**Kick-off: small motor contactor**

Panel builders ask us for a compact three-pole AC contactor: a magnet-operated switch that starts and stops pumps, fans and small machines from a control circuit. We plan 200,000 a year.

**Electrical**
- Motors up to 5.5 kW at 380 V, 50 Hz: 12 A, AC-3. One auxiliary contact, open at rest. A 25 A fuse upstream clears short circuits.
- Control supply 220 V, 50 Hz. It must close at 85% voltage with a hot coil, and draw at most 6 VA while held.
- At least 5.5 mm clearance and 10 mm creepage between poles, for 690 V insulation.
- A 12 mm test finger must reach nothing live.

**Mounting and wiring**
- Hat rail IEC 60715, 35 x 7.5 mm with 1 mm lips, on and off without tools; or two M4 pan-head screws to a panel.
- At most 50 mm wide, 65 mm high and 65 mm deep over everything, and 200 g.
- Copper wires of 0.75 to 2.5 mm² from above and below, screwdriver from the front, 0.7 N m. With the contactor held fast, a 2.5 mm² wire must stand a 50 N pull.

**Use**
- Fixed indoor cabinets, upright, -5 to 40 °C. One million mechanical operations.
- The fitter must see from the front whether it is closed, and be able to mark the circuit on it.
- Provide front connections for a later coil suppressor and add-on block. Their interface is yours to set.

**Cost**
Works cost, assembled and tested, at most 4.50 euros.

**Shop and suppliers**
We have presses and toolmaking, machining, sheet metal work, plastics moulding, coil winding, welding and soldering, and assembly lines. Suppliers cover castings, plating, sintered parts, springs, fasteners, rubber, film, extrusions and circuit boards.

**Design reasoning**

x runs across the poles, y up from the rail's middle, z out from the back.

**1. What has to fit across 50 mm**
Three poles, the auxiliary pole and the coil need five terminals above and five below. A clamp plate for a wire on each side of an M3 screw is 7.1 mm wide. It needs a 7.4 mm bay and a 1.2 mm wall, so the pitch is 8.6 mm and the body 45 mm wide. Two tiers of terminals would be narrower, but a second tier adds at least 7.9 mm of depth, from deck to screw well, and 58 + 7.9 = 65.9 mm breaks the limit.

**2. The magnet lies on its side**
Two E-cores of 17.3 mm, a 3.1 mm stroke and a 1 mm squeezed cushion take 38.7 mm. Standing out from the panel, the depth becomes 7 (foot) + 38.7 + 1.5 (deck) + 15.6 (terminals and cover) + 1 (tag) = 63.8 mm. That leaves 1.2 mm of the limit for coil leads and all play. Laid across the 42 mm between the side walls, the magnet fits, and its coil takes only 26 mm of depth. The contacts therefore travel sideways.

**3. Two short gaps per pole**
Each pole has a sprung bridge across two fixed tips. It opens 2 mm at each end, 4 mm in all. A single break with the same gap and 1.1 mm overtravel needs a 5.1 mm stroke and a flexible braid, and the magnet is weakest at a long gap. One PBT carrier moves all four bridges; PBT takes up little water, so its 0.1 mm play per side lasts.

The bridge is 0.8 mm copper-chromium-zirconium. Its waist carries 12 / (4.1 x 0.8) = 3.7 A/mm². Silver is the dear material, so only sixteen 3 x 0.6 mm silver-nickel discs are solid contact alloy; the brass straps get a thin silver plating.

**4. Pull against springs**
- A main contact spring has 70,000 x 0.3⁴ / (8 x 3.1³ x 5) = 0.48 N/mm. Compressed 4.2 mm, it lands its bridge with 2.0 N. Guide play may take 0.25 mm of the overtravel, which still leaves 2.4 N.
- The return spring gives 1.8 N at rest and 2.9 N closed.
- As the tips touch, the springs total 3 x 2.0 + 0.6 + 2.5 = 9.1 N; closed, about 11.3 N.
- At 85% voltage and hot, I estimate a pull of 2.2 N at rest and 11 N at touch. Both margins are thin.

A 15 mm stack in place of 11 mm would help, but adds about 27 g to a 180 g contactor and breaks the 200 g limit.

**5. Holding quietly on under 6 VA**
A rectified DC coil would not hum, but needs diodes, a board and a circuit to cut its holding power. The cost aim rules that out. An AC coil's impedance rises as the poles meet; I estimate 4.5 VA held.

The coil has 7,200 turns of 0.09 mm wire. Peak flux density in the centre leg is 220 / (4.44 x 50 x 7,200 x 99 x 10⁻⁶) = 1.4 T, which laminated M400-50A steel carries. Copper shading rings on the outer poles keep some pull as the main flux passes zero. The centre pole is 0.15 mm short, so remanence does not hold the armature.

The armature draws the carrier by a loose T-key and can settle flat. A silicone sponge cushion behind the fixed core takes the blow.

**6. Keeping poles apart at 8.6 mm**
The partitions run out as fins between the wires and turn along the carrier as screens. These reach 1 mm past each open spring window. Grooves 1.7 mm deep lengthen the path along the carrier. Cover ribs close the chambers in front. I leave out arc splitter plates. The fuses clear short circuits, but AC-3 has the contacts themselves break 8 x 12 = 96 A, so the two gaps must prove themselves by test.

**7. Clamps that keep their screws**
Each strap has a tapped collar pressed into the housing with 0.1 mm interference. A sill at its outer edge takes wire pull: 50 / (7.2 x 1.5) = 4.6 MPa. The sill also takes screw torque, helped by the bay walls.

The bowed plate is delivered 2.1 mm open; a solid 2.5 mm² wire measures 1.8 mm. The 5.5 mm head passes the cover's well, which narrows from 5.9 to about 5.75 mm. The plate cannot pass, so the screw stays captive. The coil terminals are the two strap stampings without tips, so two dies make all ten.

**8. On and off the rail by hand**
The contactor hangs on the upper lip and swings in. An acetal latch then lifts its lower noses 1.2 mm behind the lower lip. The latch spring has 79,000 x 0.6⁴ / (8 x 2.8³ x 7) = 8.3 N/mm, giving 14 N seated and 24 N when the unit is pushed down 1.2 mm to free it. Holes at opposite corners take the M4 screws. Their heads are wider than the 7.4 mm between the fins, so they go in from above and below, before the terminals in front of them are wired.

**9. Three shells without screws**
Base, housing and cover snap together by side tabs 1 mm thick. A tab bends 0.6 mm over its barb: 1.5 x 1 x 0.6 / 8.8² = 1.2% strain. Screws would add pieces, bosses and time against the cost aim.

**10. What the fitter sees**
A stub on the carrier moves 3.1 mm in a front window. A white tag takes the marking. Two of the four suppressor ports stand before the coil terminals' blades. Six blind sockets, 4.1 mm deep, receive an add-on block and stay closed to the arc chambers.

**Making, at 200,000 a year**
- Base, housing, bobbin: moulded PA6-GF30 V0, with side slides. Cover: PA6 V0, also with slides. Walls need draft and even thickness.
- Carrier: moulded PBT-GF30 V0, windows along the mould's pull. Latch: acetal. Tag: ABS V0.
- Straps and coil terminals: progressive dies with tapping, then silvering after tip welding. The bends have a 1.3 mm inside radius.
- Bridges, rings, coil leads: stamped and tumbled; the leads are cranked and tinned.
- Cores: stamped, riveted, poles ground.
- Tips: pressed and sintered. Springs: coiled with closed ends. Cushion and label: die cut. Coil: wound and taped on its bobbin.
- Bought: M3 x 6 screws with captive plates, and core rivets.

**Assembly**
1. Weld tips to straps and bridges.
2. Snap latch and spring into the base.
3. Rivet the cores; stake the rings and stick the cushion on the fixed one.
4. Press leads into the bobbin; wind, tape, and solder the winding's ends to the leads.
5. Join cores, coil and return spring; lower them into the base.
6. Press terminals into the housing and run in the screws.
7. Snap the housing on and solder the leads to the coil terminals.
8. Turn the bridges into the carrier, add springs, and seat the carrier with its key in the armature.
9. Fit cover, tag and label; test closing, opening and insulation.

**Check against the brief**
- Size: met, 45.1 x 58 x 58 mm with label and tag, against 50 x 65 x 65 mm. Mass: met, 180 g against 200 g.
- 12 A AC-3, fuse coordination, one million operations, -5 to 40 °C: to be tested.
- Closing at 85% voltage: to be tested, on thin margins; friction and the springs' tolerances have to be worked into them first. Holding at 6 VA: to be tested, estimate 4.5 VA.
- Clearance and creepage: to be tested, estimates 6.8 and 10 mm. Creepage has no reserve, so its worst case over the carrier's moulding tolerances must be worked out before tooling.
- Test finger: to be tested; the largest front opening is 9.8 x 6 mm.
- Rail without tools, wire range and directions: met. M4 screws: holes and head room fit, but access is missed: the cover's edge is only 2.5 mm from the driver's axis, and the 6 mm shaft of a No. 2 driver needs 3 mm. The edge must be cut back by more than 0.5 mm at both holes.
- 0.7 N m and 50 N pull: to be tested, first on the coil terminals, whose sills are only 1.05 mm thick.
- Visible state, marking, auxiliary contact: met. Suppressor connection: met. Add-on block: met only in part, since its blind sockets locate it but pass on neither current nor motion. Neither has catches, so accessories must hold themselves. For the block that is not enough: before release the cover must gain catches for it, and the carrier's stub must drive its contacts through the front window; as the block hides that window, it must show the stub's position itself. Whether the magnet's thin margins bear the block's springs has to be worked out first.
- 4.50 euros: not costed; pieces, labour and testing have yet to be added up. Small silver tips, shared dies, snap joints and the plain AC coil serve it.

Still open: there is no rebound buffer, and a steady 6 g or so along the stroke would touch the open contacts, which could start a motor. The armature's rebound has to be worked out before release and, if it can close the gap, a buffer added at the back stops. The buyer must also tell us what shocks the cabinets see.

The hold on the rail I do not accept. With the unit's own weight of 1.8 N helping, a downward tug on a wire starts to shift it on its rail at about 12 N and can free it at about 22 N, so heavy wires need support or the unit needs panel screws. Since the unit may be live, the rail latch must get a lock, worked by finger, before release; its room and cost have to be worked out. The model doesn't yet include these changes: its latch has no lock, its cover has no catches for the add-on block and is not cut back at the M4 holes, and its stub only shows the contactor's state and drives no block contacts.

design.py (build123d, millimetres) builds the pieces and their assembly, and ends with product, the parts list, where each made piece names the folder of its shop programs. Its other words: bodies: what moves as one, the first standing still; joins: how the copies of a body hold; joints: a tree, each at 0 in the pose drawn; after: joints that move first; stops: copies that meet at the end of a range; followers: pushed along until they touch; springs: their two ends; order: each copy with the way it comes from, and how far; show: about six seconds of the product at work; stands: false if it is held, hung or bolted down; mounted: what a wall, door or bench holds; set: formed after fitting; pushed: stays until it is moved on; in_place: wound, tied or threaded where it sits; yearly: how many are made in a year; spec: the ratings, loads, sizes and flows of such a product; turn: leaves its place by turning; tools: tool points with their payload; harnesses: wires and cables with their ends, holds and runs, cut to length. Part 1 of 2:

FILE: design.py
"""Miniature AC contactor: three poles of 12 A (AC-3, 380 V), one auxiliary pole, coil 220 V 50 Hz.

Pieces are drawn with x across the poles, y up from the middle of the rail and z out from the panel.
"""
from math import sqrt

from build123d import *


# Outside
WIDTH, HEIGHT, DEPTH = 45, 58, 57
BODY_Y, COVER_Y, FIN_Y = 22.2, 22.8, 25.7
FLANGE_Z, SEAM_Z, COVER_T = 7, 34, 1.2
SIDE, RIM_Z = WIDTH / 2, DEPTH - COVER_T
WALL, RIB, CORNER = 1.5, 1.2, 0.6
PLAY, SLACK, DRAFT = 0.2, 0.1, 0.6
BITE, PRESS = 0.15, 0.1  # of a barb into the plastic, and of a collar in its seat
BOTH = (1, -1)
FIX_X, FIX_Y, FIX_D, FIX_HEAD = 17.5, 25.3, 4.3, 8.3  # room for two M4 pan head screws, ISO 7045, on a diagonal
FIXINGS = [(-s * FIX_X, s * FIX_Y) for s in BOTH]
LINK_HOLES, LINK_D, LINK_DEPTH = [(20.9, 2), (-19.8, 2)], 2, 3  # blind holes in the sides of the foot
LABEL_H, LABEL_L, LABEL_T, LABEL_R = 39.6, 23.8, 0.1, 1.5
TAG_X, TAG_W, TAG_H, TAG_T = -12, 16.4, 7.8, 1
NOTCH_W, NOTCH_H, NOTCH_DEPTH = 3.6, 6, 0.4  # to prise the tag off
PEG_D, PEG_CRUSH, PEG_PITCH, PEG_L = 2, 0.2, 8.6, 2.6

# Foot for the hat rail IEC 60715 TH 35-7.5
RAIL_Y, RAIL_Z = 17.6, 4
HOOK_Y, HOOK_Z, SLOT_Y = 16.4, 2.5, 19.7
NOSE_Z, NOSE_RAMP = 2.8, 1.9
HOOK_X, BACK_RIB_X = 18, 14
PLATE_Z = FLANGE_Z - WALL
LATCH_X, LATCH_Y, LATCH_AXIS, LATCH_TRAVEL = 3, 17.3, 2.8, 2.1  # a seated rail lifts the latch 0.5 off its stop
LATCH_WEDGE, LATCH_NOSE, LATCH_TOE = 0.6, 1.6, 4
LATCH_TAIL, LATCH_SEAT, COLLAR_Z = 13.6, 18.8, 12.5

# Side latches of base and cover
COVER_TAB_W = 16.6
TAB_T, TAB_L, TAB_BAR = 1, 10.4, 1.6
BARB_W, BARB_H, BARB_L = 3, 0.7, 1.8
BASE_TAB_Y, BASE_TAB_W, COVER_BARB_Y = 7.5, 6.6, 4.5
RECESS_X = SIDE - TAB_T - PLAY / 2
LINING_X = RECESS_X - TAB_T

# Terminals
PITCH, ROW, COIL_ROW, WELL_D = 8.6, 16.5, 17.4, 5.9
BAYS = [PITCH * i for i in range(-2, 3)]
POLES, COIL_X, BAY = BAYS[:4], BAYS[4], PITCH - RIB
TERMINALS = [(x, s * (COIL_ROW if x == COIL_X else ROW)) for s in BOTH for x in BAYS]
DECK_Z, WELL_Z, LINING_Y, CELL_Y = 41.4, 49.3, 11.7, 13
ENTRY_H = 4  # takes an M3 fork lug, or a 2.5 mm2 wire in its insulation on each side of the screw
STRAP_T, PAD_IN, PAD_OUT, BEND_R, COLLAR_H, SEAT_CHAMFER = 1.6, 3.8, 3.7, 1.3, 1.4, 0.3
STRAP_W, STRAP_Z = BAY - PLAY, DECK_Z + STRAP_T
THREAD, THREAD_PITCH, SCREW_L, NECK_D, NECK_L = 3, 0.5, 6, 2.4, 1.4
HEAD_D, HEAD_H, HEAD_R = 5.5, 2.4, 0.9
SLOT_W, SLOT_DEPTH, CROSS_D, CROSS_DEPTH, CROSS_ANGLE = 0.8, 1, 3.1, 1.8, 26.5  # recess ISO 4757 H1
CLAMP_W, CLAMP_L, CLAMP_T, CLAMP_HOLE = 7.1, 6.2, 0.9, 2.7
CLAMP_BOW, CLAMP_ROCK, CLAMP_PLAY, GRIP_PITCH, GRIP_H = 11, 8, 0.2, 4.4, 0.25
CLAMP_DROP = CLAMP_BOW - sqrt((CLAMP_BOW - GRIP_H) ** 2 - (CLAMP_W / 2) ** 2)
CLAMP_OPEN = 2.1  # the terminals are delivered open
HEAD_Z = STRAP_Z + CLAMP_OPEN + CLAMP_DROP + CLAMP_T + CLAMP_PLAY
SCREW_LIFT = STRAP_Z + SCREW_L - HEAD_Z  # the thread runs out before the clamp plate reaches the cover

# Contacts; x from the middle of a pole
STROKE, OVERTRAVEL = 3.1, 1.1  # the play of the guides takes up to 0.25 of the overtravel
BLADE_X, BLADE_W = -3, 3.6
TIP_Y, TIP_Z, TIP_D, TIP_T = 9.5, 48.2, 3, 0.6
BLADE_REACH, BLADE_H = ROW - TIP_Y, TIP_Z + BLADE_W / 2 - DECK_Z
BRIDGE_T, BRIDGE_W, WAIST, PIP_D, PIP_H = 0.8, 5, 4.1, 2.2, 0.4
BRIDGE_L = 2 * (TIP_Y + PLAY) + TIP_D
BEND_X = BLADE_X + STRAP_T + BEND_R
BRIDGE_X = BLADE_X + STRAP_T + 2 * TIP_T + STROKE - OVERTRAVEL
SPRING_X, SPRING_L = BRIDGE_X + BRIDGE_T, 4
SCREEN_T, SCREEN_LAP = 1.1, 1  # a screen reaches so far past its pole's spring window, contacts open
GROOVE_W, GROOVE_DEPTH = 1.6, 1.7  # for 10 mm of creepage from pole to pole on the carrier
CARRIER_Y, CARRIER_H, ARM_Y, ARM_T = 4.8, 7.2, 3.4, 4
GUIDE_Y = CARRIER_Y + PLAY / 2
GUIDE_REAR, GUIDE_FRONT = TIP_Z - (CARRIER_H + PLAY) / 2, TIP_Z + (CARRIER_H + PLAY) / 2
STUB_X, STUB_W, STUB_H = 9.1, 1.8, 4.8

# Openings in the cover: x, y, width, height; without catches for the accessories
SOCKET_Z, SOCKET_WALL = 52.9, 0.7
WINDOW = (7.3, 0, 9.8, 6)
ADD_ON_PORTS = [(-2 * PITCH, 7.5, 3.3, 3.6), (0, 7.3, 3.8, 3), (PITCH, 7.5, 3.3, 3.6),
                (-PITCH, -8.3, 2.7, 3.6), (-1.2, -7.9, 3.4, 2.5), (PITCH, -8.3, 2.7, 3.6)]
SUPPRESSOR_PORTS = [port for s in BOTH for port in ((19, s * 11.3, 2.1, 2.8), (19.5, s * 5, 3.7, 1.6))]

# Magnet: hot and at 85% voltage it pulls with 2.2 N when open and 11 N as the tips touch
MAGNET_Z, CORE_X, CORE_Y, STACK = 23, -19.9, 18, 11
YOKE, LEG, CENTRE_LEG, CENTRE_GAP = 5.5, 11.8, 9, 0.15
POLE_X = CORE_X + YOKE + LEG
ARMATURE_X = POLE_X + STROKE + LEG + YOKE
CORE_REAR, CORE_FRONT = MAGNET_Z - STACK / 2, MAGNET_Z + STACK / 2
CUSHION_T, CUSHION_L = 1.5, 22  # squeezed by a third
SEAT_RIBS, SADDLE_Y, RAMP_H, RAMP_ANGLE = (6.5, 13.5), 8.5, 2.5, 20
CORE_FOOT, ARMATURE_FOOT = (-13, -6), (1, 9)
RIVET_D, RIVET_X, RIVET_Y = 2, 3, 13.5
RING_T, RING_WEB, RING_SLOT, SHADED = 1.5, 1.2, 2.4, 2.8
RING_PLAY, RING_DENT = 0.1, 0.4
RING_WINDOW = (STACK + 2 * RING_PLAY, SHADED + 2 * RING_PLAY)
KEY_LIP, KEY_T, KEY_NECK, KEY_HEAD, KEY_H, KEY_PLAY = 1, 1.2, 2.4, 4.8, 3, 0.2
ARM_X = ARMATURE_X - ARM_T / 2
CORE_RIVETS = [(RIVET_X, RIVET_Y), (RIVET_X, 0), (RIVET_X, -RIVET_Y)]
ARMATURE_RIVETS = [(RIVET_X, RIVET_Y), (YOKE + RIVET_D, 0), (RIVET_X, -RIVET_Y)]

# Coil
BOBBIN_L, CHEEK, LEAD_CHEEK, TUBE, BUILD, TAPE_T = 18.2, 1.1, 1.8, 1.2, 6, 0.1
BOBBIN_X = CORE_X + YOKE + BOBBIN_L / 2
BOBBIN_END = BOBBIN_X + BOBBIN_L / 2
WINDING_L, CHEEK_RISE = BOBBIN_L - CHEEK - LEAD_CHEEK, TUBE + BUILD + TAPE_T + PLAY
WINDING_END = BOBBIN_END - LEAD_CHEEK
LEAD_T, LEAD_W, LEAD_TANG, LEAD_R = 0.3, 3, 6.5, 1
LEAD_X, LEAD_Y, LEAD_Z = BOBBIN_END - CHEEK / 2, 3, 36.3
TONGUE_X, TONGUE_W = 18.5, 2  # the end of a lead, which is soldered to the blade of its coil terminal
TONGUE_Y = COIL_ROW - BLADE_REACH - (BLADE_W + LEAD_T) / 2
LEAD_L, LEAD_CRANK = TONGUE_X + TONGUE_W / 2 - LEAD_X, TONGUE_Y - LEAD_Y
POST, SOLDER_X, SOLDER_H = 2.6, 3.8, 1.6
WIRE_SLOT_W, WIRE_SLOT_DEPTH = 1.2, 0.85
WIRE_SLOTS = [(0, TUBE), (-2 * LEAD_Y, BUILD - 1)]  # y and height over the core, for the winding's start and finish

CONTACT_SPRING = {"wire": 0.3, "outer": 3.4, "active_coils": 5, "free_length": 8.2, "fitted_length": SPRING_L}
AUXILIARY_SPRING = {**CONTACT_SPRING, "wire": 0.25, "free_length": 6.8}
LATCH_SPRING = {"wire": 0.6, "outer": 3.4, "active_coils": 7, "free_length": 10.2,
                "fitted_length": HEIGHT / 2 - RIB - LATCH_SEAT}
RETURN_SPRING = {"wire": 0.75, "outer": 16.4, "active_coils": 2.25, "free_length": 13.4,
                 "fitted_length": ARMATURE_X - YOKE - BOBBIN_END}


def span(middle, size):
    return middle - size / 2, middle + size / 2


def drafted(profile, depth, angle=DRAFT, mode=Mode.ADD):
    """Extrudes a sketch and drafts its sides inward, or outward if the angle is negative."""
    for face in profile.sketch.faces():
        prism = Solid.extrude(face, face.normal_at() * depth)
        root = Plane(face.center(), z_dir=face.normal_at() * depth)
        add(prism.draft(prism.faces().filter_by(root, reverse=True), root, angle) if angle else prism, mode=mode)


def block(x, y, z, angle=DRAFT, radius=0, mode=Mode.ADD):
    """A wall or rib over the spans x and y, which narrows from its root z[0] to z[1]."""
    with BuildSketch(Plane.XY.offset(z[0])) as root:
        with Locations((sum(x) / 2, sum(y) / 2)):
            Rectangle(abs(x[1] - x[0]), abs(y[1] - y[0]))
        if radius:
            fillet(root.vertices(), radius)
    drafted(root, z[1] - z[0], angle, mode)


def pocket(x, y, z, angle=DRAFT, radius=0):
    """A pocket over the spans x and y, which widens from its floor z[0] to z[1]."""
    block(x, y, z, -angle, radius, Mode.SUBTRACT)


def latch_tab(side, y, width, root, way, eyes):
    """A springy tab, flush with a side face, with an eye for each barb of the housing."""
    x = (side * (SIDE - TAB_T), side * SIDE)
    tip, catch = root + way * TAB_L, root + way * (TAB_L - TAB_BAR)
    with BuildSketch(Plane.XZ.offset(-y)) as section:
        Polygon((x[0], root), (x[1], root), (x[1], tip), (x[0] + side * 0.15, tip), align=None)
    extrude(section.sketch, width / 2, both=True)
    for eye in eyes:
        pocket(x, span(eye, BARB_W + 2 * PLAY), (catch, catch - way * (BARB_L + PLAY)), 0)


def make_base():
    inner_x, inner_y, rim_y = SIDE - WALL, BODY_Y - WALL, HEIGHT / 2 - RIB
    groove = LATCH_X + PLAY
    with BuildSketch(Plane.XY.offset(FLANGE_Z)) as flutes, Locations(*FIXINGS):
        Circle(FIX_HEAD / 2)
    with BuildPart() as base:
        with BuildSketch(Plane.YZ):
            edge = [(HEIGHT / 2 - 0.1, 0), (HEIGHT / 2, FLANGE_Z), (BODY_Y + 0.2, FLANGE_Z), (BODY_Y - 0.1, SEAM_Z)]
            Polygon(*edge, *[(-y, z) for y, z in reversed(edge)], align=None)
        extrude(amount=SIDE, both=True)
        fillet([e for e in base.edges() if abs(e.center().Y) > FIX_Y and e.center().Z > 1], CORNER)
        block((-inner_x, inner_x), (-inner_y, inner_y), (SEAM_Z, FLANGE_Z), radius=WALL, mode=Mode.SUBTRACT)

        # Rail channel: a deep slot above, a short nose with a lead-in below
        with BuildSketch(Plane.YZ):
            Polygon((HOOK_Y, 0), (HOOK_Y, RAIL_Z), (-RAIL_Y, RAIL_Z), (-RAIL_Y, NOSE_Z), (-HOOK_Y, NOSE_Z),
                    (-HOOK_Y, HOOK_Z), (-HOOK_Y - NOSE_RAMP, 0), align=None)
            with Locations((HOOK_Y, (HOOK_Z + RAIL_Z) / 2)):
                SlotOverall(2 * (SLOT_Y - HOOK_Y), RAIL_Z - HOOK_Z)
        extrude(amount=SIDE, both=True, mode=Mode.SUBTRACT)
        pocket((-HOOK_X, HOOK_X), (-RAIL_Y, SLOT_Y), (RAIL_Z, 0))
        for s in BOTH:
            with BuildSketch(Plane.YZ.offset(s * SIDE)):
                with Locations(*LINK_HOLES):
                    Circle(LINK_D / 2)
            extrude(amount=-s * LINK_DEPTH, mode=Mode.SUBTRACT)

        # The back is cored out between ribs
        upper, middle, lower = (SLOT_Y + RIB, rim_y), (WALL - HOOK_Y, HOOK_Y - WALL), (-rim_y, -RAIL_Y - WALL)
        for s in BOTH:
            for y in (upper, middle, lower):
                pocket((s * (groove + RIB), s * BACK_RIB_X), y, (PLATE_Z, 0), radius=CORNER)
                pocket((s * (BACK_RIB_X + RIB), s * HOOK_X), y, (PLATE_Z, 0), radius=CORNER)
            for y in ((BODY_Y + 0.7, rim_y), middle, (-rim_y, -BODY_Y)):
                pocket((s * (BACK_RIB_X + RIB), s * inner_x), y, (PLATE_Z, 0), radius=CORNER)
        for y in (lower, (middle[0], LATCH_TAIL - LATCH_TOE - WALL)):
            pocket((-groove, groove), y, (PLATE_Z, 0), radius=CORNER)

        # Groove and collar of the rail latch
        block((-groove - RIB, groove + RIB), (LATCH_TAIL - RIB, inner_y), (FLANGE_Z, COLLAR_Z))
        pocket((-groove, groove), (LATCH_TAIL - LATCH_TOE - PLAY, rim_y), (PLATE_Z, 0))
        pocket((-groove, groove), (LATCH_TAIL, LATCH_Y + LATCH_TRAVEL), (PLATE_Z, COLLAR_Z))

        # Fixing holes
        for s, (x, y) in zip(BOTH, FIXINGS):
            block(span(x, BAY), span(y, FIX_D + 2 * RIB), (PLATE_Z, 0))
            pocket(span(x, FIX_D), span(y, FIX_D), (FLANGE_Z, 0), radius=1.7)
            block(span(x, FIX_HEAD), (y - s * (FIX_HEAD / 2 + WALL), s * (inner_y + 0.5)), (FLANGE_Z, SEAM_Z))
        drafted(flutes, SEAM_Z - FLANGE_Z, -DRAFT, Mode.SUBTRACT)

        # Further holes, and a dimple, in each flange
        with BuildSketch(Plane.XY.offset(FLANGE_Z)):
            with Locations(*[(x, s * FIX_Y) for x in (-FIX_X / 2, 0) for s in BOTH], (-FIX_X, -FIX_Y)):
                Circle(1.5)
            with Locations((FIX_X + 0.5, FIX_Y + 0.3)):
                SlotOverall(4.2, 3.3, rotation=90)
        extrude(amount=-WALL, mode=Mode.SUBTRACT)
        with Locations(*[(FIX_X / 2, s * FIX_Y, FLANGE_Z) for s in BOTH]):
            Hole(1.1, CORNER)

        # Seats of core and cushion, guides and back stops of the armature and saddles of the bobbin
        for s in BOTH:
            for x, play in [(-x, 0) for x in SEAT_RIBS] + [(x, PLAY) for x in SEAT_RIBS]:
                block(span(x, WALL), (s * (CORE_Y - 2), s * (inner_y + 0.5)), (FLANGE_Z, CORE_FRONT))
                pocket(span(x, 2), (s * CELL_Y, s * (CORE_Y + (PLAY + play) / 2)), (CORE_REAR - play, CORE_FRONT))
            block((-inner_x - 0.5, CORE_X - 0.3), span(s * (CUSHION_L / 2 + 0.8), WALL), (FLANGE_Z, CORE_FRONT))
            block((-inner_x - 0.5, BOBBIN_END + 2.5), span(s * SADDLE_Y, WALL), (FLANGE_Z, CORE_REAR))
            pocket((BOBBIN_END - BOBBIN_L - PLAY, BOBBIN_END), span(s * SADDLE_Y, 2), (CORE_REAR - CHEEK_RISE, CORE_REAR))
            block((ARMATURE_X - 0.1, inner_x + 0.5), span(s * SADDLE_Y, WALL), (FLANGE_Z, CORE_FRONT))

        # Ramps lead cushion, cores and bobbin into their seats
        pocket((-inner_x + 0.1, CORE_X), span(0, CUSHION_L), (SEAM_Z - RAMP_H, SEAM_Z), RAMP_ANGLE / 2)
        pocket((CORE_X, ARMATURE_X), span(0, 2 * CORE_Y), (CORE_FRONT - RAMP_H, CORE_FRONT), RAMP_ANGLE)
        pocket((BOBBIN_END - BOBBIN_L, BOBBIN_END), span(0, 2 * SADDLE_Y + 2), (CORE_REAR - RAMP_H, CORE_REAR), RAMP_ANGLE)

        # Latch tabs, and a notch at each corner of the seam
        for side in BOTH:
            for s in BOTH:
                latch_tab(side, s * BASE_TAB_Y, BASE_TAB_W, SEAM_Z, 1, [s * BASE_TAB_Y])
                pocket((side * (SIDE - 2), side * SIDE), (s * (BODY_Y - 0.6), s * BODY_Y), (SEAM_Z - 1.8, SEAM_Z), 0)
    return base.part


def make_housing():
    under = DECK_Z - WALL
    seat = THREAD + STRAP_T - PRESS
    with BuildPart() as housing:
        with BuildSketch(Plane.YZ) as fin:
            edge = [(FIN_Y - 1.6, SEAM_Z), (FIN_Y - 0.1, SEAM_Z + 2.6), (FIN_Y, DECK_Z), (FIN_Y - 0.2, DEPTH),
                    (COVER_Y + PLAY, DEPTH), (COVER_Y + 0.15, RIM_Z)]
            Polygon(*edge, *[(-y, z) for y, z in reversed(edge)], align=None)
            nose = fin.vertices().group_by(Axis.Y)[-1].sort_by(Axis.X)
            fillet([nose[0], nose[-1]], 1)
        extrude(amount=SIDE, both=True)
        fillet([e for e in housing.edges().filter_by(Axis.X, reverse=True) if abs(e.center().Y) > COVER_Y + 1], 0.4)

        # Five bays in front of the deck, and a cell behind it for each screw
        for x in BAYS:
            pocket(span(x, BAY), span(0, HEIGHT), (DECK_Z, DEPTH))
            for s in BOTH:
                pocket(span(x, BAY), (s * BODY_Y, s * HEIGHT / 2), (DECK_Z, SEAM_Z))
                pocket(span(x, BAY), (s * (CELL_Y + RIB), s * (BODY_Y - 1.8)), (under, SEAM_Z), radius=CORNER)
        pocket(span(0, 2 * LINING_X - PLAY), (-CELL_Y, CELL_Y), (under, SEAM_Z), radius=CORNER)

        # A terminal's collar is pressed between four flats; a sill takes the screw's torque and covers the live edge
        with BuildSketch(Plane.XY.offset(DECK_Z - SEAT_CHAMFER)) as seats, Locations(*TERMINALS):
            RectangleRounded(seat, seat, 1)
        extrude(amount=-WALL, mode=Mode.SUBTRACT)
        drafted(seats, SEAT_CHAMFER, -45, Mode.SUBTRACT)
        for x, y in TERMINALS:
            s = y / abs(y)
            block(span(x, BAY + PLAY), (y + s * (PAD_OUT + SLACK / 2), s * BODY_Y), (DECK_Z, STRAP_Z - SLACK))

        # Each partition turns along the carrier as a screen, which keeps a pole's spring and arc from the next pole
        for s in BOTH:
            for x in POLES:
                block((x + PITCH / 2, x + SPRING_X + SPRING_L + SCREEN_LAP), (s * CARRIER_Y, s * (GUIDE_Y + SCREEN_T)), (DECK_Z, GUIDE_FRONT - PLAY))

        # Guideway and rails of the carrier, a slot for its arm and funnels for the coil leads
        pocket((-LINING_X, LINING_X), (-GUIDE_Y, GUIDE_Y), (GUIDE_REAR, RIM_Z))
        pocket((ARM_X - STROKE - 3 * PLAY, ARM_X + ARM_T + 2 * PLAY), span(0, 2 * (ARM_Y + PLAY)), (under, GUIDE_REAR), 0)
        for s in BOTH:
            block((-RECESS_X, RECESS_X), (s * (GUIDE_Y - RIB), s * GUIDE_Y), (DECK_Z, GUIDE_REAR))
            pocket(span(TONGUE_X, TONGUE_W + 2 * PLAY), (s * (TONGUE_Y - 0.9), s * (TONGUE_Y + LEAD_T / 2)), (DECK_Z, under), RAMP_ANGLE)

        # Linings behind the latches; the right one catches the carrier if its stub is forced
        stop_z = TIP_Z + CARRIER_H / 2 - PLAY
        block((-SIDE + 0.5, -LINING_X + 0.1), (-LINING_Y, LINING_Y), (DECK_Z, RIM_Z))
        block((LINING_X - 0.03, SIDE - 0.5), (-LINING_Y, LINING_Y), (DECK_Z, stop_z))
        pocket((LINING_X, SIDE + 1), span(0, COVER_TAB_W + PLAY), (stop_z, RIM_Z))

        # Feet that keep cushion, core and armature in their seats, and spigots that enter the base
        block((WALL + PLAY - SIDE, CORE_X + 0.4), span(0, 5), (under, CORE_FRONT + PLAY))
        for s in BOTH:
            for x in (CORE_FOOT, ARMATURE_FOOT):
                block(x, (s * CELL_Y, s * (CELL_Y + RIB)), (under, CORE_FRONT + PLAY + SLACK))
            for side in BOTH:
                block((side * COIL_X, side * (SIDE - WALL)), (s * CELL_Y, s * (CELL_Y + RIB)), (under, SEAM_Z - 2))

        # Recesses and barbs for the tabs of base and cover
        for side in BOTH:
            x = (side * RECESS_X, side * SIDE)
            pocket(x, span(0, COVER_TAB_W + PLAY), (RIM_Z - TAB_L - 1, RIM_Z), 0)
            for s in BOTH:
                pocket(x, span(s * BASE_TAB_Y, BASE_TAB_W + PLAY), (RIM_Z - TAB_L - 0.5, SEAM_Z), 0)
                for y, root, way in ((BASE_TAB_Y, SEAM_Z, 1), (COVER_BARB_Y, RIM_Z, -1)):
                    catch = root + way * (TAB_L - TAB_BAR - SLACK)
                    crest = side * (RECESS_X + BARB_H)
                    with BuildSketch(Plane.XZ.offset(s * y)):
                        Polygon((x[0], catch), (crest, catch), (crest, catch - way * 0.5), (x[0], catch - way * BARB_L), align=None)
                    extrude(amount=BARB_W / 2, both=True)
    return housing.part


def make_cover():
    well, rib = BAY - PLAY, 0.9
    with BuildPart() as cover:
        block(span(0, WIDTH), (-COVER_Y, COVER_Y), (RIM_Z, DEPTH), 0)

        # Two walls at each well: one holds the terminal down and stops the wire, one ends in the flared wire entry
        for x, y in TERMINALS:
            s, room, entry = y / abs(y), CLAMP_L / 2 + PLAY, STRAP_Z + ENTRY_H
            inner, outer = (y - s * room, y - s * (room + RIB)), (y + s * room, y + s * (room + WALL))
            block(span(x, well), span(y, 2 * room + WALL), (RIM_Z, WELL_Z))
            block(span(x, well), inner, (RIM_Z, STRAP_Z + SLACK))
            block(span(x, well), outer, (RIM_Z, entry))
            pocket(span(x, well), (outer[1], s * FIN_Y), (entry + 2, entry), RAMP_ANGLE)
        pocket((-SIDE, PLAY - LINING_X), span(0, 2 * LINING_Y + PLAY), (RIM_Z, STRAP_Z))  # clears the lining

        # Ladder of ribs that guides the carrier and carries the partitions on over it, and collars behind the openings
        for s in BOTH:
            block(span(0, 2 * LINING_X - 4 * PLAY), span(s * (WINDOW[3] + rib) / 2, rib), (RIM_Z, GUIDE_FRONT))
        for x in POLES:
            block(span(x + PITCH / 2, rib), (-CARRIER_Y, CARRIER_Y), (RIM_Z, GUIDE_FRONT))
        block(span(WINDOW[0], WINDOW[2] + 2 * rib), span(0, WINDOW[3] + rib), (RIM_Z, GUIDE_FRONT))
        for x, y, w, h in SUPPRESSOR_PORTS:
            block(span(x, w + 1.5), span(y, h + 1.5), (RIM_Z, GUIDE_FRONT))

        # Blind sockets shut the add-on ports off from the arc chambers
        for x, y, w, h in ADD_ON_PORTS:
            block(span(x, w + 2 * SOCKET_WALL), span(y, h + 2 * SOCKET_WALL), (RIM_Z, GUIDE_FRONT))
            block(span(x, w), span(y, h), (DEPTH, SOCKET_Z), mode=Mode.SUBTRACT)
        for side in BOTH:
            latch_tab(side, 0, COVER_TAB_W, RIM_Z, -1, [COVER_BARB_Y, -COVER_BARB_Y])

        # The wells pass the screw heads and a 5.5 mm blade; the clamp plates keep the screws captive
        with BuildSketch(Plane.XY.offset(DEPTH).reverse()):
            with Locations(*TERMINALS):
                Circle(WELL_D / 2)
        extrude(amount=DEPTH - WELL_Z, taper=DRAFT, mode=Mode.SUBTRACT)
        for x, y, w, h in [WINDOW, *SUPPRESSOR_PORTS]:
            block(span(x, w), span(y, h), (DEPTH, GUIDE_FRONT), mode=Mode.SUBTRACT)

        # Notch beside the marker tag
        pocket(span(TAG_X + TAG_W / 2, NOTCH_W), span(0, NOTCH_H), (DEPTH - NOTCH_DEPTH, DEPTH))
        with Locations((TAG_X, 0, DEPTH - PEG_L / 2)), GridLocations(PEG_PITCH, 0, 2, 1):
            Cylinder(PEG_D / 2 + 0.9, PEG_L)
        with BuildSketch(Plane.XY.offset(DEPTH)):
            with Locations((TAG_X - PEG_PITCH / 2, 0)):
                Circle(PEG_D / 2)
            with Locations((TAG_X + PEG_PITCH / 2, 0)):
                SlotOverall(PEG_D + 2 * PLAY, PEG_D)
        extrude(amount=-PEG_L, mode=Mode.SUBTRACT)
    return cover.part


def make_marker_tag():
    with BuildPart() as tag:
        with BuildSketch():
            RectangleRounded(TAG_W, TAG_H, 0.3)
        extrude(amount=TAG_T, taper=2)
        with BuildSketch():
            with GridLocations(PEG_PITCH, 0, 2, 1):
                RegularPolygon(PEG_D / 2 + PEG_CRUSH, 4)  # the corners crush in the sockets
        extrude(amount=-PEG_L)
        chamfer(tag.edges().group_by(Axis.Z)[0], 0.3)
    return tag.part


def make_label():
    with BuildPart() as label:
        with BuildSketch():
            RectangleRounded(LABEL_L, LABEL_H, LABEL_R)
        extrude(amount=LABEL_T)
    return label.part


def make_carrier():
    rear, front = span(TIP_Z, CARRIER_H)
    left, right = POLES[0] + BRIDGE_X - RIB, LINING_X - PLAY
    stub_left, stub_right = span(STUB_X, STUB_W)
    window = BRIDGE_T + SPRING_L
    webs = [(x + BRIDGE_X + (PITCH + window) / 2, TIP_Z) for x in POLES]
    plate, shoulder, end = ARMATURE_X + 2 * PLAY, CORE_FRONT + 3 * PLAY, MAGNET_Z - KEY_H
    with BuildSketch(Plane.XZ) as bar, Locations(((left + right) / 2, TIP_Z)):
        Rectangle(right - left, CARRIER_H)
    with BuildSketch(Plane.XZ) as arm:
        Polygon((ARM_X, rear + 0.5), (ARM_X, shoulder), (plate, shoulder), (plate, end), (ARM_X + ARM_T, end),
                (ARM_X + ARM_T, rear + 0.5), align=None)
    with BuildSketch(Plane.XZ) as stub:
        Polygon((stub_left, front - 0.5), (stub_right + 2, front - 0.5), (stub_right, front + 1.5), (stub_right, DEPTH - 0.5),
                (stub_left, DEPTH - 0.5), align=None)
    with BuildSketch(Plane.XZ) as windows:
        with Locations(*[(x + BRIDGE_X + window / 2, TIP_Z) for x in POLES]):
            Rectangle(window, WAIST + 2 * PLAY)
    with BuildSketch(Plane.XZ.offset(WALL / 2)) as cores:
        with Locations((ARM_X + ARM_T / 2, (CORE_FRONT + rear) / 2)):
            Rectangle(RIB, rear - CORE_FRONT - 2 * WALL)
        with Locations(*webs):
            Rectangle(GROOVE_W - PLAY, WAIST)
    with BuildSketch(Plane.XZ.offset(CARRIER_Y - GROOVE_DEPTH)) as grooves, Locations(*webs[:-1]):
        Rectangle(GROOVE_W, CARRIER_H)
    with BuildPart() as carrier:
        drafted(bar, CARRIER_Y)
        drafted(arm, ARM_Y)
        drafted(stub, STUB_H / 2)
        for hollow in (windows, cores, grooves):
            drafted(hollow, CARRIER_Y, -DRAFT, Mode.SUBTRACT)
        mirror(about=Plane.XZ)

        # Pips for the contact springs
        with Locations(*[Location((x + BRIDGE_X + window, 0, TIP_Z), (0, -90, 0)) for x in POLES]):
            Cone(PIP_D / 2 + 0.2, PIP_D / 2 - 0.2, 0.8)

        # A short, loose T-key on the magnet's axis lets the armature settle flat on the core
        with BuildSketch(Plane((ARMATURE_X - KEY_LIP, 0, MAGNET_Z - KEY_H / 2))) as key:
            Rectangle(KEY_T, KEY_HEAD, align=(Align.MAX, Align.CENTER))
            Rectangle(KEY_LIP + WALL, KEY_NECK, align=(Align.MIN, Align.CENTER))
        extrude(amount=KEY_H)
        drafted(key, -1, 20)  # lead-in
    return carrier.part


def terminal_outline():
    """Pad and neck of a terminal in the upper row, from the root of its blade round to that root again."""
    far, near = span(-BLADE_REACH, BLADE_W)
    x, relief = STRAP_W / 2, BEND_X + 0.8
    return [(BEND_X, far), (relief + CORNER, far), (x, near), (x, PAD_OUT), (-x, PAD_OUT),
            (-x, -PAD_IN), (relief, -PAD_IN), (relief, near), (BEND_X, near)]


def terminal(row):
    """A tapped pad with a blade bent from its neck; a row of -1 gives the mirror image.

    Without a tip it is a coil terminal, whose blade stands behind a suppressor port.
    """
    middle = BLADE_X + STRAP_T / 2
    with BuildPart() as strap:
        with BuildSketch() as pad:
            Polygon(*[(x, row * y) for x, y in terminal_outline()][::row], align=None)
            fillet([v for v in pad.vertices() if abs(v.X - BEND_X) > 0.01 and row * v.Y < 0], CORNER)
        extrude(amount=STRAP_T)
        with BuildSketch(Plane.XZ.offset(row * BLADE_REACH)):
            with BuildLine():
                FilletPolyline((BEND_X + 0.5, STRAP_T / 2), (middle, STRAP_T / 2), (middle, BLADE_H), radius=BEND_R + STRAP_T / 2)
            trace(line_width=STRAP_T)
        extrude(amount=BLADE_W / 2, both=True)
        chamfer(strap.edges().filter_by(Axis.X).group_by(Axis.Z)[-1], CORNER)
        Cylinder((THREAD + STRAP_T) / 2, COLLAR_H, align=(Align.CENTER, Align.CENTER, Align.MAX))
        Hole(THREAD / 2)
    return strap.part


def make_line_strap():
    return terminal(1)


def make_load_strap():
    return terminal(-1)


def bridge_outline():
    """The shoulders beside the waist keep the bridge in its window."""
    half = [(BRIDGE_W / 2, -BRIDGE_L / 2), (BRIDGE_W / 2, -CARRIER_Y - 0.9), (WAIST / 2, -CARRIER_Y),
            (WAIST / 2, CARRIER_Y), (BRIDGE_W / 2, CARRIER_Y + 0.9), (BRIDGE_W / 2, BRIDGE_L / 2)]
    return half + [(-x, -y) for x, y in half]


def make_bridge():
    with BuildPart() as bridge:
        with BuildSketch() as blank:
            Polygon(*bridge_outline(), align=None)
            fillet(blank.vertices(), CORNER)
        extrude(amount=BRIDGE_T)
        with Locations((0, 0, BRIDGE_T)):
            Cylinder(PIP_D / 2, 2 * PIP_H)  # half-sheared pip for the spring
        Cylinder(PIP_D / 2, 2 * PIP_H, mode=Mode.SUBTRACT)
    return bridge.part


def make_contact_tip():
    with BuildPart() as tip:
        with BuildSketch():
            Circle(TIP_D / 2)
        extrude(amount=TIP_T)
        fillet(tip.edges().sort_by(Axis.Z)[-1], 0.2)
    return tip.part


def make_clamp_plate():
    """The captive washer of a terminal screw: its bow gathers the strands and rocks onto unequal wires; two ribs bite across them."""
    with BuildPart() as plate:
        with BuildSketch(Plane.YZ):
            Rectangle(CLAMP_L, CLAMP_T, align=(Align.CENTER, Align.MIN))
            with GridLocations(GRIP_PITCH, 0, 2, 1):
                RegularPolygon(GRIP_H, 4)
        revolve(axis=Axis((0, 0, -CLAMP_BOW), (0, 1, 0)))
        Box(CLAMP_W, CLAMP_W, CLAMP_W, mode=Mode.INTERSECT)
        Hole(CLAMP_HOLE / 2)
    return plate.part


def make_terminal_screw():
    """M3 with a combination head, and a plain neck for the clamp plate."""
    with BuildPart() as recess:
        with BuildSketch(Plane.XY.offset(HEAD_H)) as mouth:
            Circle(CROSS_D / 2)
        drafted(mouth, -CROSS_DEPTH, CROSS_ANGLE)
        with BuildSketch(Plane.XY.offset(HEAD_H)) as cross:
            RegularPolygon(CROSS_D / 2, 4)
            with PolarLocations(0, 2, angular_range=180):
                Rectangle(HEAD_D, SLOT_W)
        drafted(cross, -CROSS_DEPTH, 4, Mode.INTERSECT)
    with BuildPart() as screw:
        with BuildSketch(Plane.XZ) as section:
            Polygon((0, -SCREW_L), (NECK_D / 2, -SCREW_L), (THREAD / 2, 0.3 - SCREW_L), (THREAD / 2, -NECK_L), (NECK_D / 2, -NECK_L),
                    (NECK_D / 2, 0), (HEAD_D / 2, 0), (HEAD_D / 2, HEAD_H), (0, HEAD_H), align=None)
            fillet(section.vertices().group_by(Axis.X)[-1].sort_by(Axis.Y)[-1], HEAD_R)
        revolve(axis=Axis.Z)
        add(recess.part, mode=Mode.SUBTRACT)
        with Locations((0, 0, HEAD_H)):
            Box(HEAD_D, SLOT_W + PLAY, 2 * SLOT_DEPTH, mode=Mode.SUBTRACT)
    return screw.part


def e_sheet(rivets, centre_gap):
    """An E lamination with its back on the y axis and its legs along x."""
    window = CORE_Y - YOKE - CENTRE_LEG / 2
    with BuildSketch() as sheet:
        Rectangle(YOKE + LEG, 2 * CORE_Y, align=(Align.MIN, Align.CENTER))
        with Locations((YOKE + LEG / 2, 0)):
            Rectangle(LEG, CENTRE_LEG + 2 * window, mode=Mode.SUBTRACT)
        Rectangle(YOKE + LEG - centre_gap, CENTRE_LEG, align=(Align.MIN, Align.CENTER))
        with Locations(*rivets):
            Circle(RIVET_D / 2, mode=Mode.SUBTRACT)
    return sheet.sketch


def make_fixed_core():
    """The centre pole is ground short against remanence; the outer poles are slotted and notched for the shading rings."""
    with BuildPart() as core:
        with BuildSketch():
            add(e_sheet(CORE_RIVETS, CENTRE_GAP))
            with Locations(*[(YOKE + LEG, s * (CORE_Y - SHADED - RING_WEB / 2 - RING_PLAY)) for s in BOTH]):
                Rectangle(2 * RING_SLOT, RING_WEB + 2 * RING_PLAY, mode=Mode.SUBTRACT)
            with Locations(*[(YOKE + LEG - RING_SLOT + RING_T / 2, s * CORE_Y) for s in BOTH]):
                Rectangle(RING_T, 2 * (RING_DENT - RING_PLAY), mode=Mode.SUBTRACT)
        extrude(amount=STACK / 2, both=True)
    return core.part


def make_armature():
    with BuildPart() as armature:
        with BuildSketch():
            add(e_sheet(ARMATURE_RIVETS, 0))
            Rectangle(2 * KEY_LIP, KEY_NECK + 4 * PLAY, mode=Mode.SUBTRACT)
            with Locations((KEY_LIP, 0)):
                Rectangle(KEY_T + KEY_PLAY, KEY_HEAD + 4 * PLAY, align=(Align.MIN, Align.CENTER), mode=Mode.SUBTRACT)
        extrude(amount=STACK / 2, both=True)
    return armature.part


def make_rivet():  # as set, with both heads
    with BuildPart() as rivet:
        Cylinder(RIVET_D / 2, STACK, align=(Align.CENTER, Align.CENTER, Align.MAX))
        with BuildSketch(Plane.XY, Plane.XY.offset(-STACK).reverse()):
            Circle(1.75)
        extrude(amount=1.2)
        rims = rivet.edges().sort_by(Axis.Z)
        fillet([rims[0], rims[-1]], 1.1)
    return rivet.part


def make_shading_ring(staked=True):
    """Staking drives the middle of the outer bar into the notch of the pole."""
    with BuildPart() as ring:
        with BuildSketch():
            RectangleRounded(*[size + 2 * RING_WEB for size in RING_WINDOW], CORNER)
            Rectangle(*RING_WINDOW, mode=Mode.SUBTRACT)
            if staked:
                for y, mode in ((0, Mode.ADD), (RING_WEB, Mode.SUBTRACT)):
                    with Locations((0, (RING_WINDOW[1] - RING_DENT) / 2 + y)):
                        Trapezoid(STACK / 2, RING_DENT, 30, rotation=180, mode=mode)
        extrude(amount=RING_T)
    return ring.part


def make_cushion():
    with BuildPart() as cushion:
        with BuildSketch():
            RectangleRounded(STACK, CUSHION_L, CORNER)
        extrude(amount=CUSHION_T)
    return cushion.part


def make_bobbin():
    post_x, post_z, seat_r = LEAD_X - BOBBIN_X, LEAD_Z - MAGNET_Z, RETURN_SPRING["outer"] / 2 + PLAY
    with BuildSketch() as tube:
        Rectangle(BOBBIN_L - CHEEK, CENTRE_LEG + 2 * TUBE)
    with BuildSketch() as cheeks:
        for side, thickness in zip(BOTH, (LEAD_CHEEK, CHEEK)):
            with Locations((side * (BOBBIN_L - thickness) / 2, 0)):
                Rectangle(thickness, CENTRE_LEG + 2 * CHEEK_RISE)
    with BuildSketch(Plane.YZ) as bore:
        Rectangle(CENTRE_LEG + 2 * PLAY, STACK + 2 * PLAY)
    with BuildPart() as bobbin:
        for s in BOTH:
            drafted(tube, s * (STACK / 2 + TUBE))
        fillet([e for e in bobbin.edges().filter_by(Axis.X) if abs(e.center().Z) > 1], TUBE - PLAY)
        for s in BOTH:
            drafted(cheeks, s * (STACK / 2 + CHEEK_RISE))
        for s in BOTH:
            drafted(bore, s * BOBBIN_L / 2, -DRAFT, Mode.SUBTRACT)

        # Slots in the thick cheek take the ends of the winding out past its layers
        for y, rise in WIRE_SLOTS:
            pocket(span(WINDING_END - BOBBIN_X, 2 * WIRE_SLOT_DEPTH), span(y, WIRE_SLOT_W), (STACK / 2 + rise, STACK / 2 + CHEEK_RISE))

        # A rim seats the return spring
        with BuildSketch(Plane.YZ.offset(post_x)):
            Circle(seat_r + 0.9)
            Circle(seat_r, mode=Mode.SUBTRACT)
        extrude(amount=WALL)

        # Two slotted posts for the coil leads
        with BuildSketch(Plane.YZ.offset(post_x)), Locations((0, post_z - 1.2)), GridLocations(2 * LEAD_Y, 0, 2, 1):
            RectangleRounded(LEAD_T + 2.2, LEAD_W + 4.6, 0.5)
        extrude(amount=POST)
        with Locations((post_x + POST / 2, 0, post_z)), GridLocations(0, 2 * LEAD_Y, 1, 2):
            Box(POST, LEAD_T, LEAD_W, mode=Mode.SUBTRACT)
    return bobbin.part


def wrap(inner, outer, length):
    """Layers round the centre leg, between two distances from it."""
    with BuildPart() as layers:
        with BuildSketch(Plane.YZ):
            RectangleRounded(CENTRE_LEG + 2 * outer, STACK + 2 * outer, outer - PLAY)
            RectangleRounded(CENTRE_LEG + 2 * inner, STACK + 2 * inner, inner - PLAY, mode=Mode.SUBTRACT)
        extrude(amount=length / 2, both=True)
    return layers.part


def make_winding():
    return wrap(TUBE, TUBE + BUILD, WINDING_L)


def make_coil_tape():
    return wrap(TUBE + BUILD, TUBE + BUILD + TAPE_T, WINDING_L)


def lead_ends(length, side):
    """The two ends of a lead: a tang with two barbs and a solder tag, and a pointed tongue; tag and tongue stand to one side."""
    y, (left, right), tip = LEAD_W / 2, span(SOLDER_X, 1), TIP_Z - LEAD_Z
    barb = [(0, y - 0.3), (1.5, y + BITE), (1.7, y)]
    tang = [(right, y), (right, y + SOLDER_H), (left, y + SOLDER_H), (left, y), *barb[::-1], *[(u, -v) for u, v in barb], (right, -y)]
    root = length - TONGUE_W
    tongue = [(length, -y), (length, tip - 1), (length - 0.5, tip), (root + 0.5, tip), (root, tip - 1), (root, y + 1), (root - 1, y)]
    return [[(u, side * v) for u, v in end][::side] for end in (tang, tongue)]


def coil_lead(side):
    """The crank gives as the magnet recoils, which spares the soldered joint."""
    low, high = LEAD_T / 2, LEAD_T / 2 + LEAD_CRANK
    with BuildPart() as lead:
        with BuildSketch(Plane.XZ):
            with BuildLine():
                FilletPolyline((SOLDER_X, low), (LEAD_TANG, low), (LEAD_TANG, high), (LEAD_L, high), radius=LEAD_R + LEAD_T / 2)
            trace(line_width=LEAD_T)
        extrude(amount=LEAD_W / 2, both=True)
        for z, end in zip((0, LEAD_CRANK), lead_ends(LEAD_L, side)):
            with BuildSketch(Plane.XY.offset(z)):
                Polygon(*end, align=None)
            extrude(amount=LEAD_T)
    return lead.part


def make_upper_coil_lead():
    return coil_lead(-1)


def make_lower_coil_lead():
    return coil_lead(1)


def make_rail_latch():
    """A wedge bears on the edge of the rail's lip; two barbed legs keep the tail in the base, and a toe keeps it from cocking."""
    top, head_l, leg, catch, sole = PLATE_Z - SLACK, 5, 1.3, COLLAR_Z + SLACK, RAIL_Z + SLACK
    back = 2 * LATCH_AXIS - top
    with BuildSketch(Plane.XZ) as head, Locations((0, LATCH_AXIS)):
        Rectangle(2 * LATCH_X, top - back)
    with BuildSketch(Plane.XZ.offset(-head_l)) as spring_bore, Locations((0, LATCH_AXIS)):
        Circle((LATCH_SPRING["outer"] + PLAY) / 2 + 0.04)
    with BuildSketch(Plane.XZ) as tail:
        half = [(LATCH_X, sole), (LATCH_X, catch), (LATCH_X + 0.8, catch), (LATCH_X + 0.8, catch + 0.4),
                (LATCH_X, catch + BARB_L), (LATCH_X - leg, catch + BARB_L), (LATCH_X - leg, top)]
        Polygon(*half, *[(-x, z) for x, z in reversed(half)], align=None)
    with BuildSketch(Plane.XZ) as toe, Locations((0, (sole + top) / 2)):
        Rectangle(2 * LATCH_X, top - sole)
    with BuildPart() as latch:
        drafted(head, -head_l)
        drafted(spring_bore, LATCH_Y + head_l - LATCH_SEAT, mode=Mode.SUBTRACT)
        drafted(tail, LATCH_Y - LATCH_TAIL)
        drafted(toe, LATCH_Y - LATCH_TAIL + LATCH_TOE)

        # Wedge, and the nose behind the lip with its lead-in
        with BuildSketch(Plane.YZ):
            Polygon((0, back), (0, RAIL_Z), (-LATCH_WEDGE, HOOK_Z), (-LATCH_NOSE, HOOK_Z - PLAY), (-LATCH_NOSE, HOOK_Z - 0.9), align=None)
        extrude(amount=LATCH_X, both=True)
    return latch.part


def coil_spring(size):
    with BuildPart() as spring:
        with BuildSketch():
            Circle(size["outer"] / 2)
            Circle(size["outer"] / 2 - size["wire"], mode=Mode.SUBTRACT)
        extrude(amount=size["fitted_length"])
    return spring.part


def make_contact_spring():
    return coil_spring(CONTACT_SPRING)


def make_auxiliary_spring():
    return coil_spring(AUXILIARY_SPRING)


def make_return_spring():
    return coil_spring(RETURN_SPRING)


def make_latch_spring():
    return coil_spring(LATCH_SPRING)


def point(x, y, z):
    """A point of the contactor as it hangs on an upright panel."""
    return [x, -z, y + HEIGHT / 2]


def place(x=0, y=0, z=0, turn=(0, 0, 0)):
    return Location(point(x, y, z), (90, 0, 0)) * Rotation(*turn)

if __name__ == "__main__":
    TO_RIGHT, TO_LEFT, HALF_TURN = (0, 90, 0), (0, -90, 0), (0, 0, 180)
    TIPS = [(x, s * TIP_Y) for s in BOTH for x in POLES]
    line_strap, load_strap, bridge, tip = make_line_strap(), make_load_strap(), make_bridge(), make_contact_tip()
    plate, screw, spring = make_clamp_plate(), make_terminal_screw(), make_contact_spring()
    rivet, ring = make_rivet(), make_shading_ring()
    assembly = Compound(children=[
        place() * make_base(),  # Base-1
        place() * make_housing(),  # Contact housing-1
        place() * make_cover(),  # Front cover-1
        place(TAG_X, 0, DEPTH) * make_marker_tag(),  # Marker tag-1
        place(-SIDE, 0, RIM_Z - LABEL_L / 2, TO_LEFT) * make_label(),  # Rating label-1
        place(CORE_X, 0, MAGNET_Z, TO_LEFT) * make_cushion(),  # Core cushion-1
        place(CORE_X, 0, MAGNET_Z) * make_fixed_core(),  # Fixed core-1
        place(ARMATURE_X, 0, MAGNET_Z, HALF_TURN) * make_armature(),  # Armature-1
        *[place(CORE_X + x, y, CORE_FRONT) * rivet for x, y in CORE_RIVETS],  # Rivet
        *[place(ARMATURE_X - x, y, CORE_FRONT) * rivet for x, y in ARMATURE_RIVETS],  # Rivet
        *[place(POLE_X - RING_SLOT, s * (CORE_Y - SHADED / 2), MAGNET_Z, (0, 90, 90 - 90 * s)) * ring for s in BOTH],  # Shading ring
        place(BOBBIN_X, 0, MAGNET_Z) * make_bobbin(),  # Bobbin-1
        place(WINDING_END - WINDING_L / 2, 0, MAGNET_Z) * make_winding(),  # Coil winding-1
        place(WINDING_END - WINDING_L / 2, 0, MAGNET_Z) * make_coil_tape(),  # Coil tape-1
        place(LEAD_X, LEAD_Y - LEAD_T / 2, LEAD_Z, (-90, 0, 0)) * make_upper_coil_lead(),  # Upper coil lead-1
        place(LEAD_X, LEAD_T / 2 - LEAD_Y, LEAD_Z, (90, 0, 0)) * make_lower_coil_lead(),  # Lower coil lead-1
        place(BOBBIN_END, 0, MAGNET_Z, TO_RIGHT) * make_return_spring(),  # Return spring-1
        place() * make_carrier(),  # Contact carrier-1
        *[place(x + BRIDGE_X, 0, TIP_Z, TO_RIGHT) * bridge for x in POLES],  # Contact bridge
        *[place(x + SPRING_X, 0, TIP_Z, TO_RIGHT) * spring for x in POLES[:3]],  # Contact spring
        place(POLES[3] + SPRING_X, 0, TIP_Z, TO_RIGHT) * make_auxiliary_spring(),  # Auxiliary spring-1
        *[place(x + BRIDGE_X, y, TIP_Z, TO_LEFT) * tip for x, y in TIPS],  # Moving contact tip
        *[place(x + BLADE_X + STRAP_T, y, TIP_Z, TO_RIGHT) * tip for x, y in TIPS],  # Fixed contact tip
        *[place(x, ROW, DECK_Z) * line_strap for x in POLES],  # Line terminal
        *[place(x, -ROW, DECK_Z) * load_strap for x in POLES],  # Load terminal
        place(COIL_X, COIL_ROW, DECK_Z, HALF_TURN) * load_strap,  # Upper coil terminal-1
        place(COIL_X, -COIL_ROW, DECK_Z, HALF_TURN) * line_strap,  # Lower coil terminal-1
        *[place(x, y, STRAP_Z + CLAMP_OPEN + CLAMP_DROP) * plate for x, y in TERMINALS],  # Clamp plate
        *[place(x, y, HEAD_Z) * screw for x, y in TERMINALS],  # Terminal screw
        place(0, LATCH_Y) * make_rail_latch(),  # Rail latch-1
        place(0, LATCH_SEAT, LATCH_AXIS, (-90, 0, 0)) * make_latch_spring(),  # Latch spring-1
    ])


def copies(name, last, first=1):
    return [f"{name}-{n}" for n in range(first, last + 1)]


FRONT, BACK, LEFT, RIGHT, UP, DOWN = [0, -1, 0], [0, 1, 0], [-1, 0, 0], [1, 0, 0], [0, 0, 1], [0, 0, -1]
NUMBERED, SCREWS = list(enumerate(POLES, 1)), list(enumerate(TERMINALS, 1))
STRAPS = copies("Line terminal", 4) + copies("Load terminal", 4)
COIL_TERMINALS = ["Upper coil terminal-1", "Lower coil terminal-1"]
COIL_LEADS = ["Upper coil lead-1", "Lower coil lead-1"]
BRIDGE_SPRINGS = copies("Contact spring", 3) + ["Auxiliary spring-1"]
CLAMP_SCREW = {"bought": f"terminal screw M{THREAD}x{SCREW_L} with captive square washer", "material": "steel", "finish": "zinc steel"}

product = {
    "name": "Mini AC contactor",
    "yearly": 200000,
    "pieces": {
        "Base": {"folder": "base", "material": "PA6-GF30 V0", "finish": "#555658 plastic"},
        "Contact housing": {"folder": "housing", "material": "PA6-GF30 V0", "finish": "#555658 plastic"},
        "Front cover": {"folder": "cover", "material": "PA6 V0", "finish": "#dcdad6 plastic"},
        "Marker tag": {"folder": "marker_tag", "material": "ABS V0", "finish": "white plastic"},
        "Rating label": {"folder": "label", "material": "polyester film", "finish": "white plastic"},
        "Core cushion": {"folder": "cushion", "material": "foam", "finish": "black rubber"},  # silicone sponge
        "Fixed core": {"folder": "fixed_core", "material": "electrical steel M400-50A", "finish": "steel"},
        "Armature": {"folder": "armature", "material": "electrical steel M400-50A", "finish": "steel"},
        "Rivet": {"bought": f"RIVET {RIVET_D}x{STACK}"},
        "Shading ring": {"folder": "shading_ring", "material": "copper ETP", "finish": "copper", "set": True},
        "Bobbin": {"folder": "bobbin", "material": "PA6-GF30 V0", "finish": "#e6e0cc plastic"},
        "Coil winding": {"folder": "winding", "material": "copper winding", "finish": "copper"},
        "Coil tape": {"folder": "coil_tape", "material": "insulation winding", "finish": "#e0c030 plastic"},
        "Upper coil lead": {"folder": "upper_coil_lead", "material": "phosphor bronze", "finish": "tin"},
        "Lower coil lead": {"folder": "lower_coil_lead", "material": "phosphor bronze", "finish": "tin"},
        "Return spring": {"folder": "return_spring", "material": "spring steel", "finish": "steel"},
        "Contact carrier": {"folder": "carrier", "material": "PBT-GF30 V0", "finish": "#1c1c28 plastic"},
        "Contact bridge": {"folder": "bridge", "material": "copper CuCr1Zr", "finish": "copper"},
        "Contact spring": {"folder": "contact_spring", "material": "stainless steel 304", "finish": "stainless steel"},
        "Auxiliary spring": {"folder": "auxiliary_spring", "material": "stainless steel 304", "finish": "stainless steel"},
        "Moving contact tip": {"folder": "contact_tip", "material": "silver contact AgNi", "finish": "silver"},
        "Fixed contact tip": {"folder": "contact_tip", "material": "silver contact AgNi", "finish": "silver"},
        "Line terminal": {"folder": "line_strap", "material": "brass C260", "finish": "silver"},
        "Load terminal": {"folder": "load_strap", "material": "brass C260", "finish": "silver"},
        "Upper coil terminal": {"folder": "load_strap", "material": "brass C260", "finish": "silver"},
        "Lower coil terminal": {"folder": "line_strap", "material": "brass C260", "finish": "silver"},
        "Clamp plate": CLAMP_SCREW,
        "Terminal screw": {**CLAMP_SCREW, "threads": [{"male": True, "d": THREAD, "pitch": THREAD_PITCH, "from": [0, 0, -NECK_L], "to": [0, 0, -SCREW_L]}]},
        "Rail latch": {"folder": "rail_latch", "material": "acetal (POM)", "finish": "black plastic"},
        "Latch spring": {"folder": "latch_spring", "material": "spring steel", "finish": "steel"},
    },
    "bodies": {
        "frame": ["Base-1"],
        "armature": ["Armature-1", *copies("Rivet", 6, 4)],
        "carrier": ["Contact carrier-1"],
        **{f"bridge {n}": [f"Contact bridge-{n}", f"Moving contact tip-{n}", f"Moving contact tip-{n + 4}"] for n, _ in NUMBERED},
        "latch": ["Rail latch-1"],
        **{f"screw {n}": [f"Terminal screw-{n}"] for n, _ in SCREWS},
        **{f"clamp {n}": [f"Clamp plate-{n}"] for n, _ in SCREWS},
    },
    "joins": [
        ["Contact housing-1", "Base-1", "snap"],
        ["Front cover-1", "Contact housing-1", "snap"],
        ["Rail latch-1", "Base-1", "snap"],  # the barbs only keep it in its groove, where it slides
        ["Marker tag-1", "Front cover-1", "press"],
        *[["Rating label-1", under, "glue"] for under in ("Contact housing-1", "Base-1", "Front cover-1")],
        ["Coil winding-1", "Bobbin-1", "linked"],
        ["Coil tape-1", "Coil winding-1", "glue"],
        *[[ring, "Fixed core-1", "stake"] for ring in copies("Shading ring", 2)],
        ["Core cushion-1", "Fixed core-1", "glue"],
        *[[lead, "Bobbin-1", "press"] for lead in COIL_LEADS],  # on two barbs
        *[[lead, strap, "solder"] for lead, strap in zip(COIL_LEADS, COIL_TERMINALS)],
        *[[strap, "Contact housing-1", "press"] for strap in STRAPS + COIL_TERMINALS],  # by its collar; the cover keeps it down
        *[[tip, strap, "weld"] for tip, strap in zip(copies("Fixed contact tip", 8), STRAPS)],
        *[[tip, bridge, "weld"] for tip, bridge in zip(copies("Moving contact tip", 8), 2 * copies("Contact bridge", 4))],
    ],
    "joints": [
        {"name": "close", "type": "slide", "on": "frame", "moves": "armature", "at": point(0, 0, MAGNET_Z), "axis": LEFT, "range": [0, STROKE]},
        {"name": "key play", "type": "slide", "on": "armature", "moves": "carrier", "at": point(ARMATURE_X, 0, MAGNET_Z), "axis": LEFT,
         "range": [0, KEY_PLAY]},  # the armature only draws the carrier; housing and cover guide it
        *[{"name": f"overtravel {n}", "type": "slide", "on": "carrier", "moves": f"bridge {n}", "at": point(x + BRIDGE_X, 0, TIP_Z),
           "axis": RIGHT, "range": [0, OVERTRAVEL + KEY_PLAY]} for n, x in NUMBERED],
        {"name": "latch", "type": "slide", "on": "frame", "moves": "latch", "at": point(0, LATCH_Y, LATCH_AXIS), "axis": UP,
         "range": [0, LATCH_TRAVEL]},
        *[{"name": f"screw {n}", "type": "screw", "on": "frame", "moves": f"screw {n}", "at": point(*at, STRAP_Z), "axis": FRONT,
           "pitch": THREAD_PITCH, "range": [round(360 * lift / THREAD_PITCH) for lift in (-CLAMP_OPEN - CLAMP_PLAY, SCREW_LIFT)]} for n, at in SCREWS],
        *[{"name": f"clamp {n}", "type": "turn-slide", "on": "frame", "moves": f"clamp {n}", "at": point(*at, HEAD_Z - NECK_L / 2),
           "axis": FRONT, "about": UP, "range": {"slide": [-CLAMP_OPEN, SCREW_LIFT - CLAMP_PLAY], "turn": [-CLAMP_ROCK, CLAMP_ROCK]}} for n, at in SCREWS],
    ],
    "stops": [
        *[{"joint": "key play", "at": end, "between": ["Contact carrier-1", "Armature-1"]} for end in (0, KEY_PLAY)],
        {"joint": "close", "at": 0, "between": ["Armature-1", "Base-1"]},
        {"joint": "close", "at": STROKE, "between": ["Armature-1", "Fixed core-1"]},
        *[{"joint": "latch", "at": end, "between": ["Rail latch-1", "Base-1"]} for end in (0, LATCH_TRAVEL)],
    ],
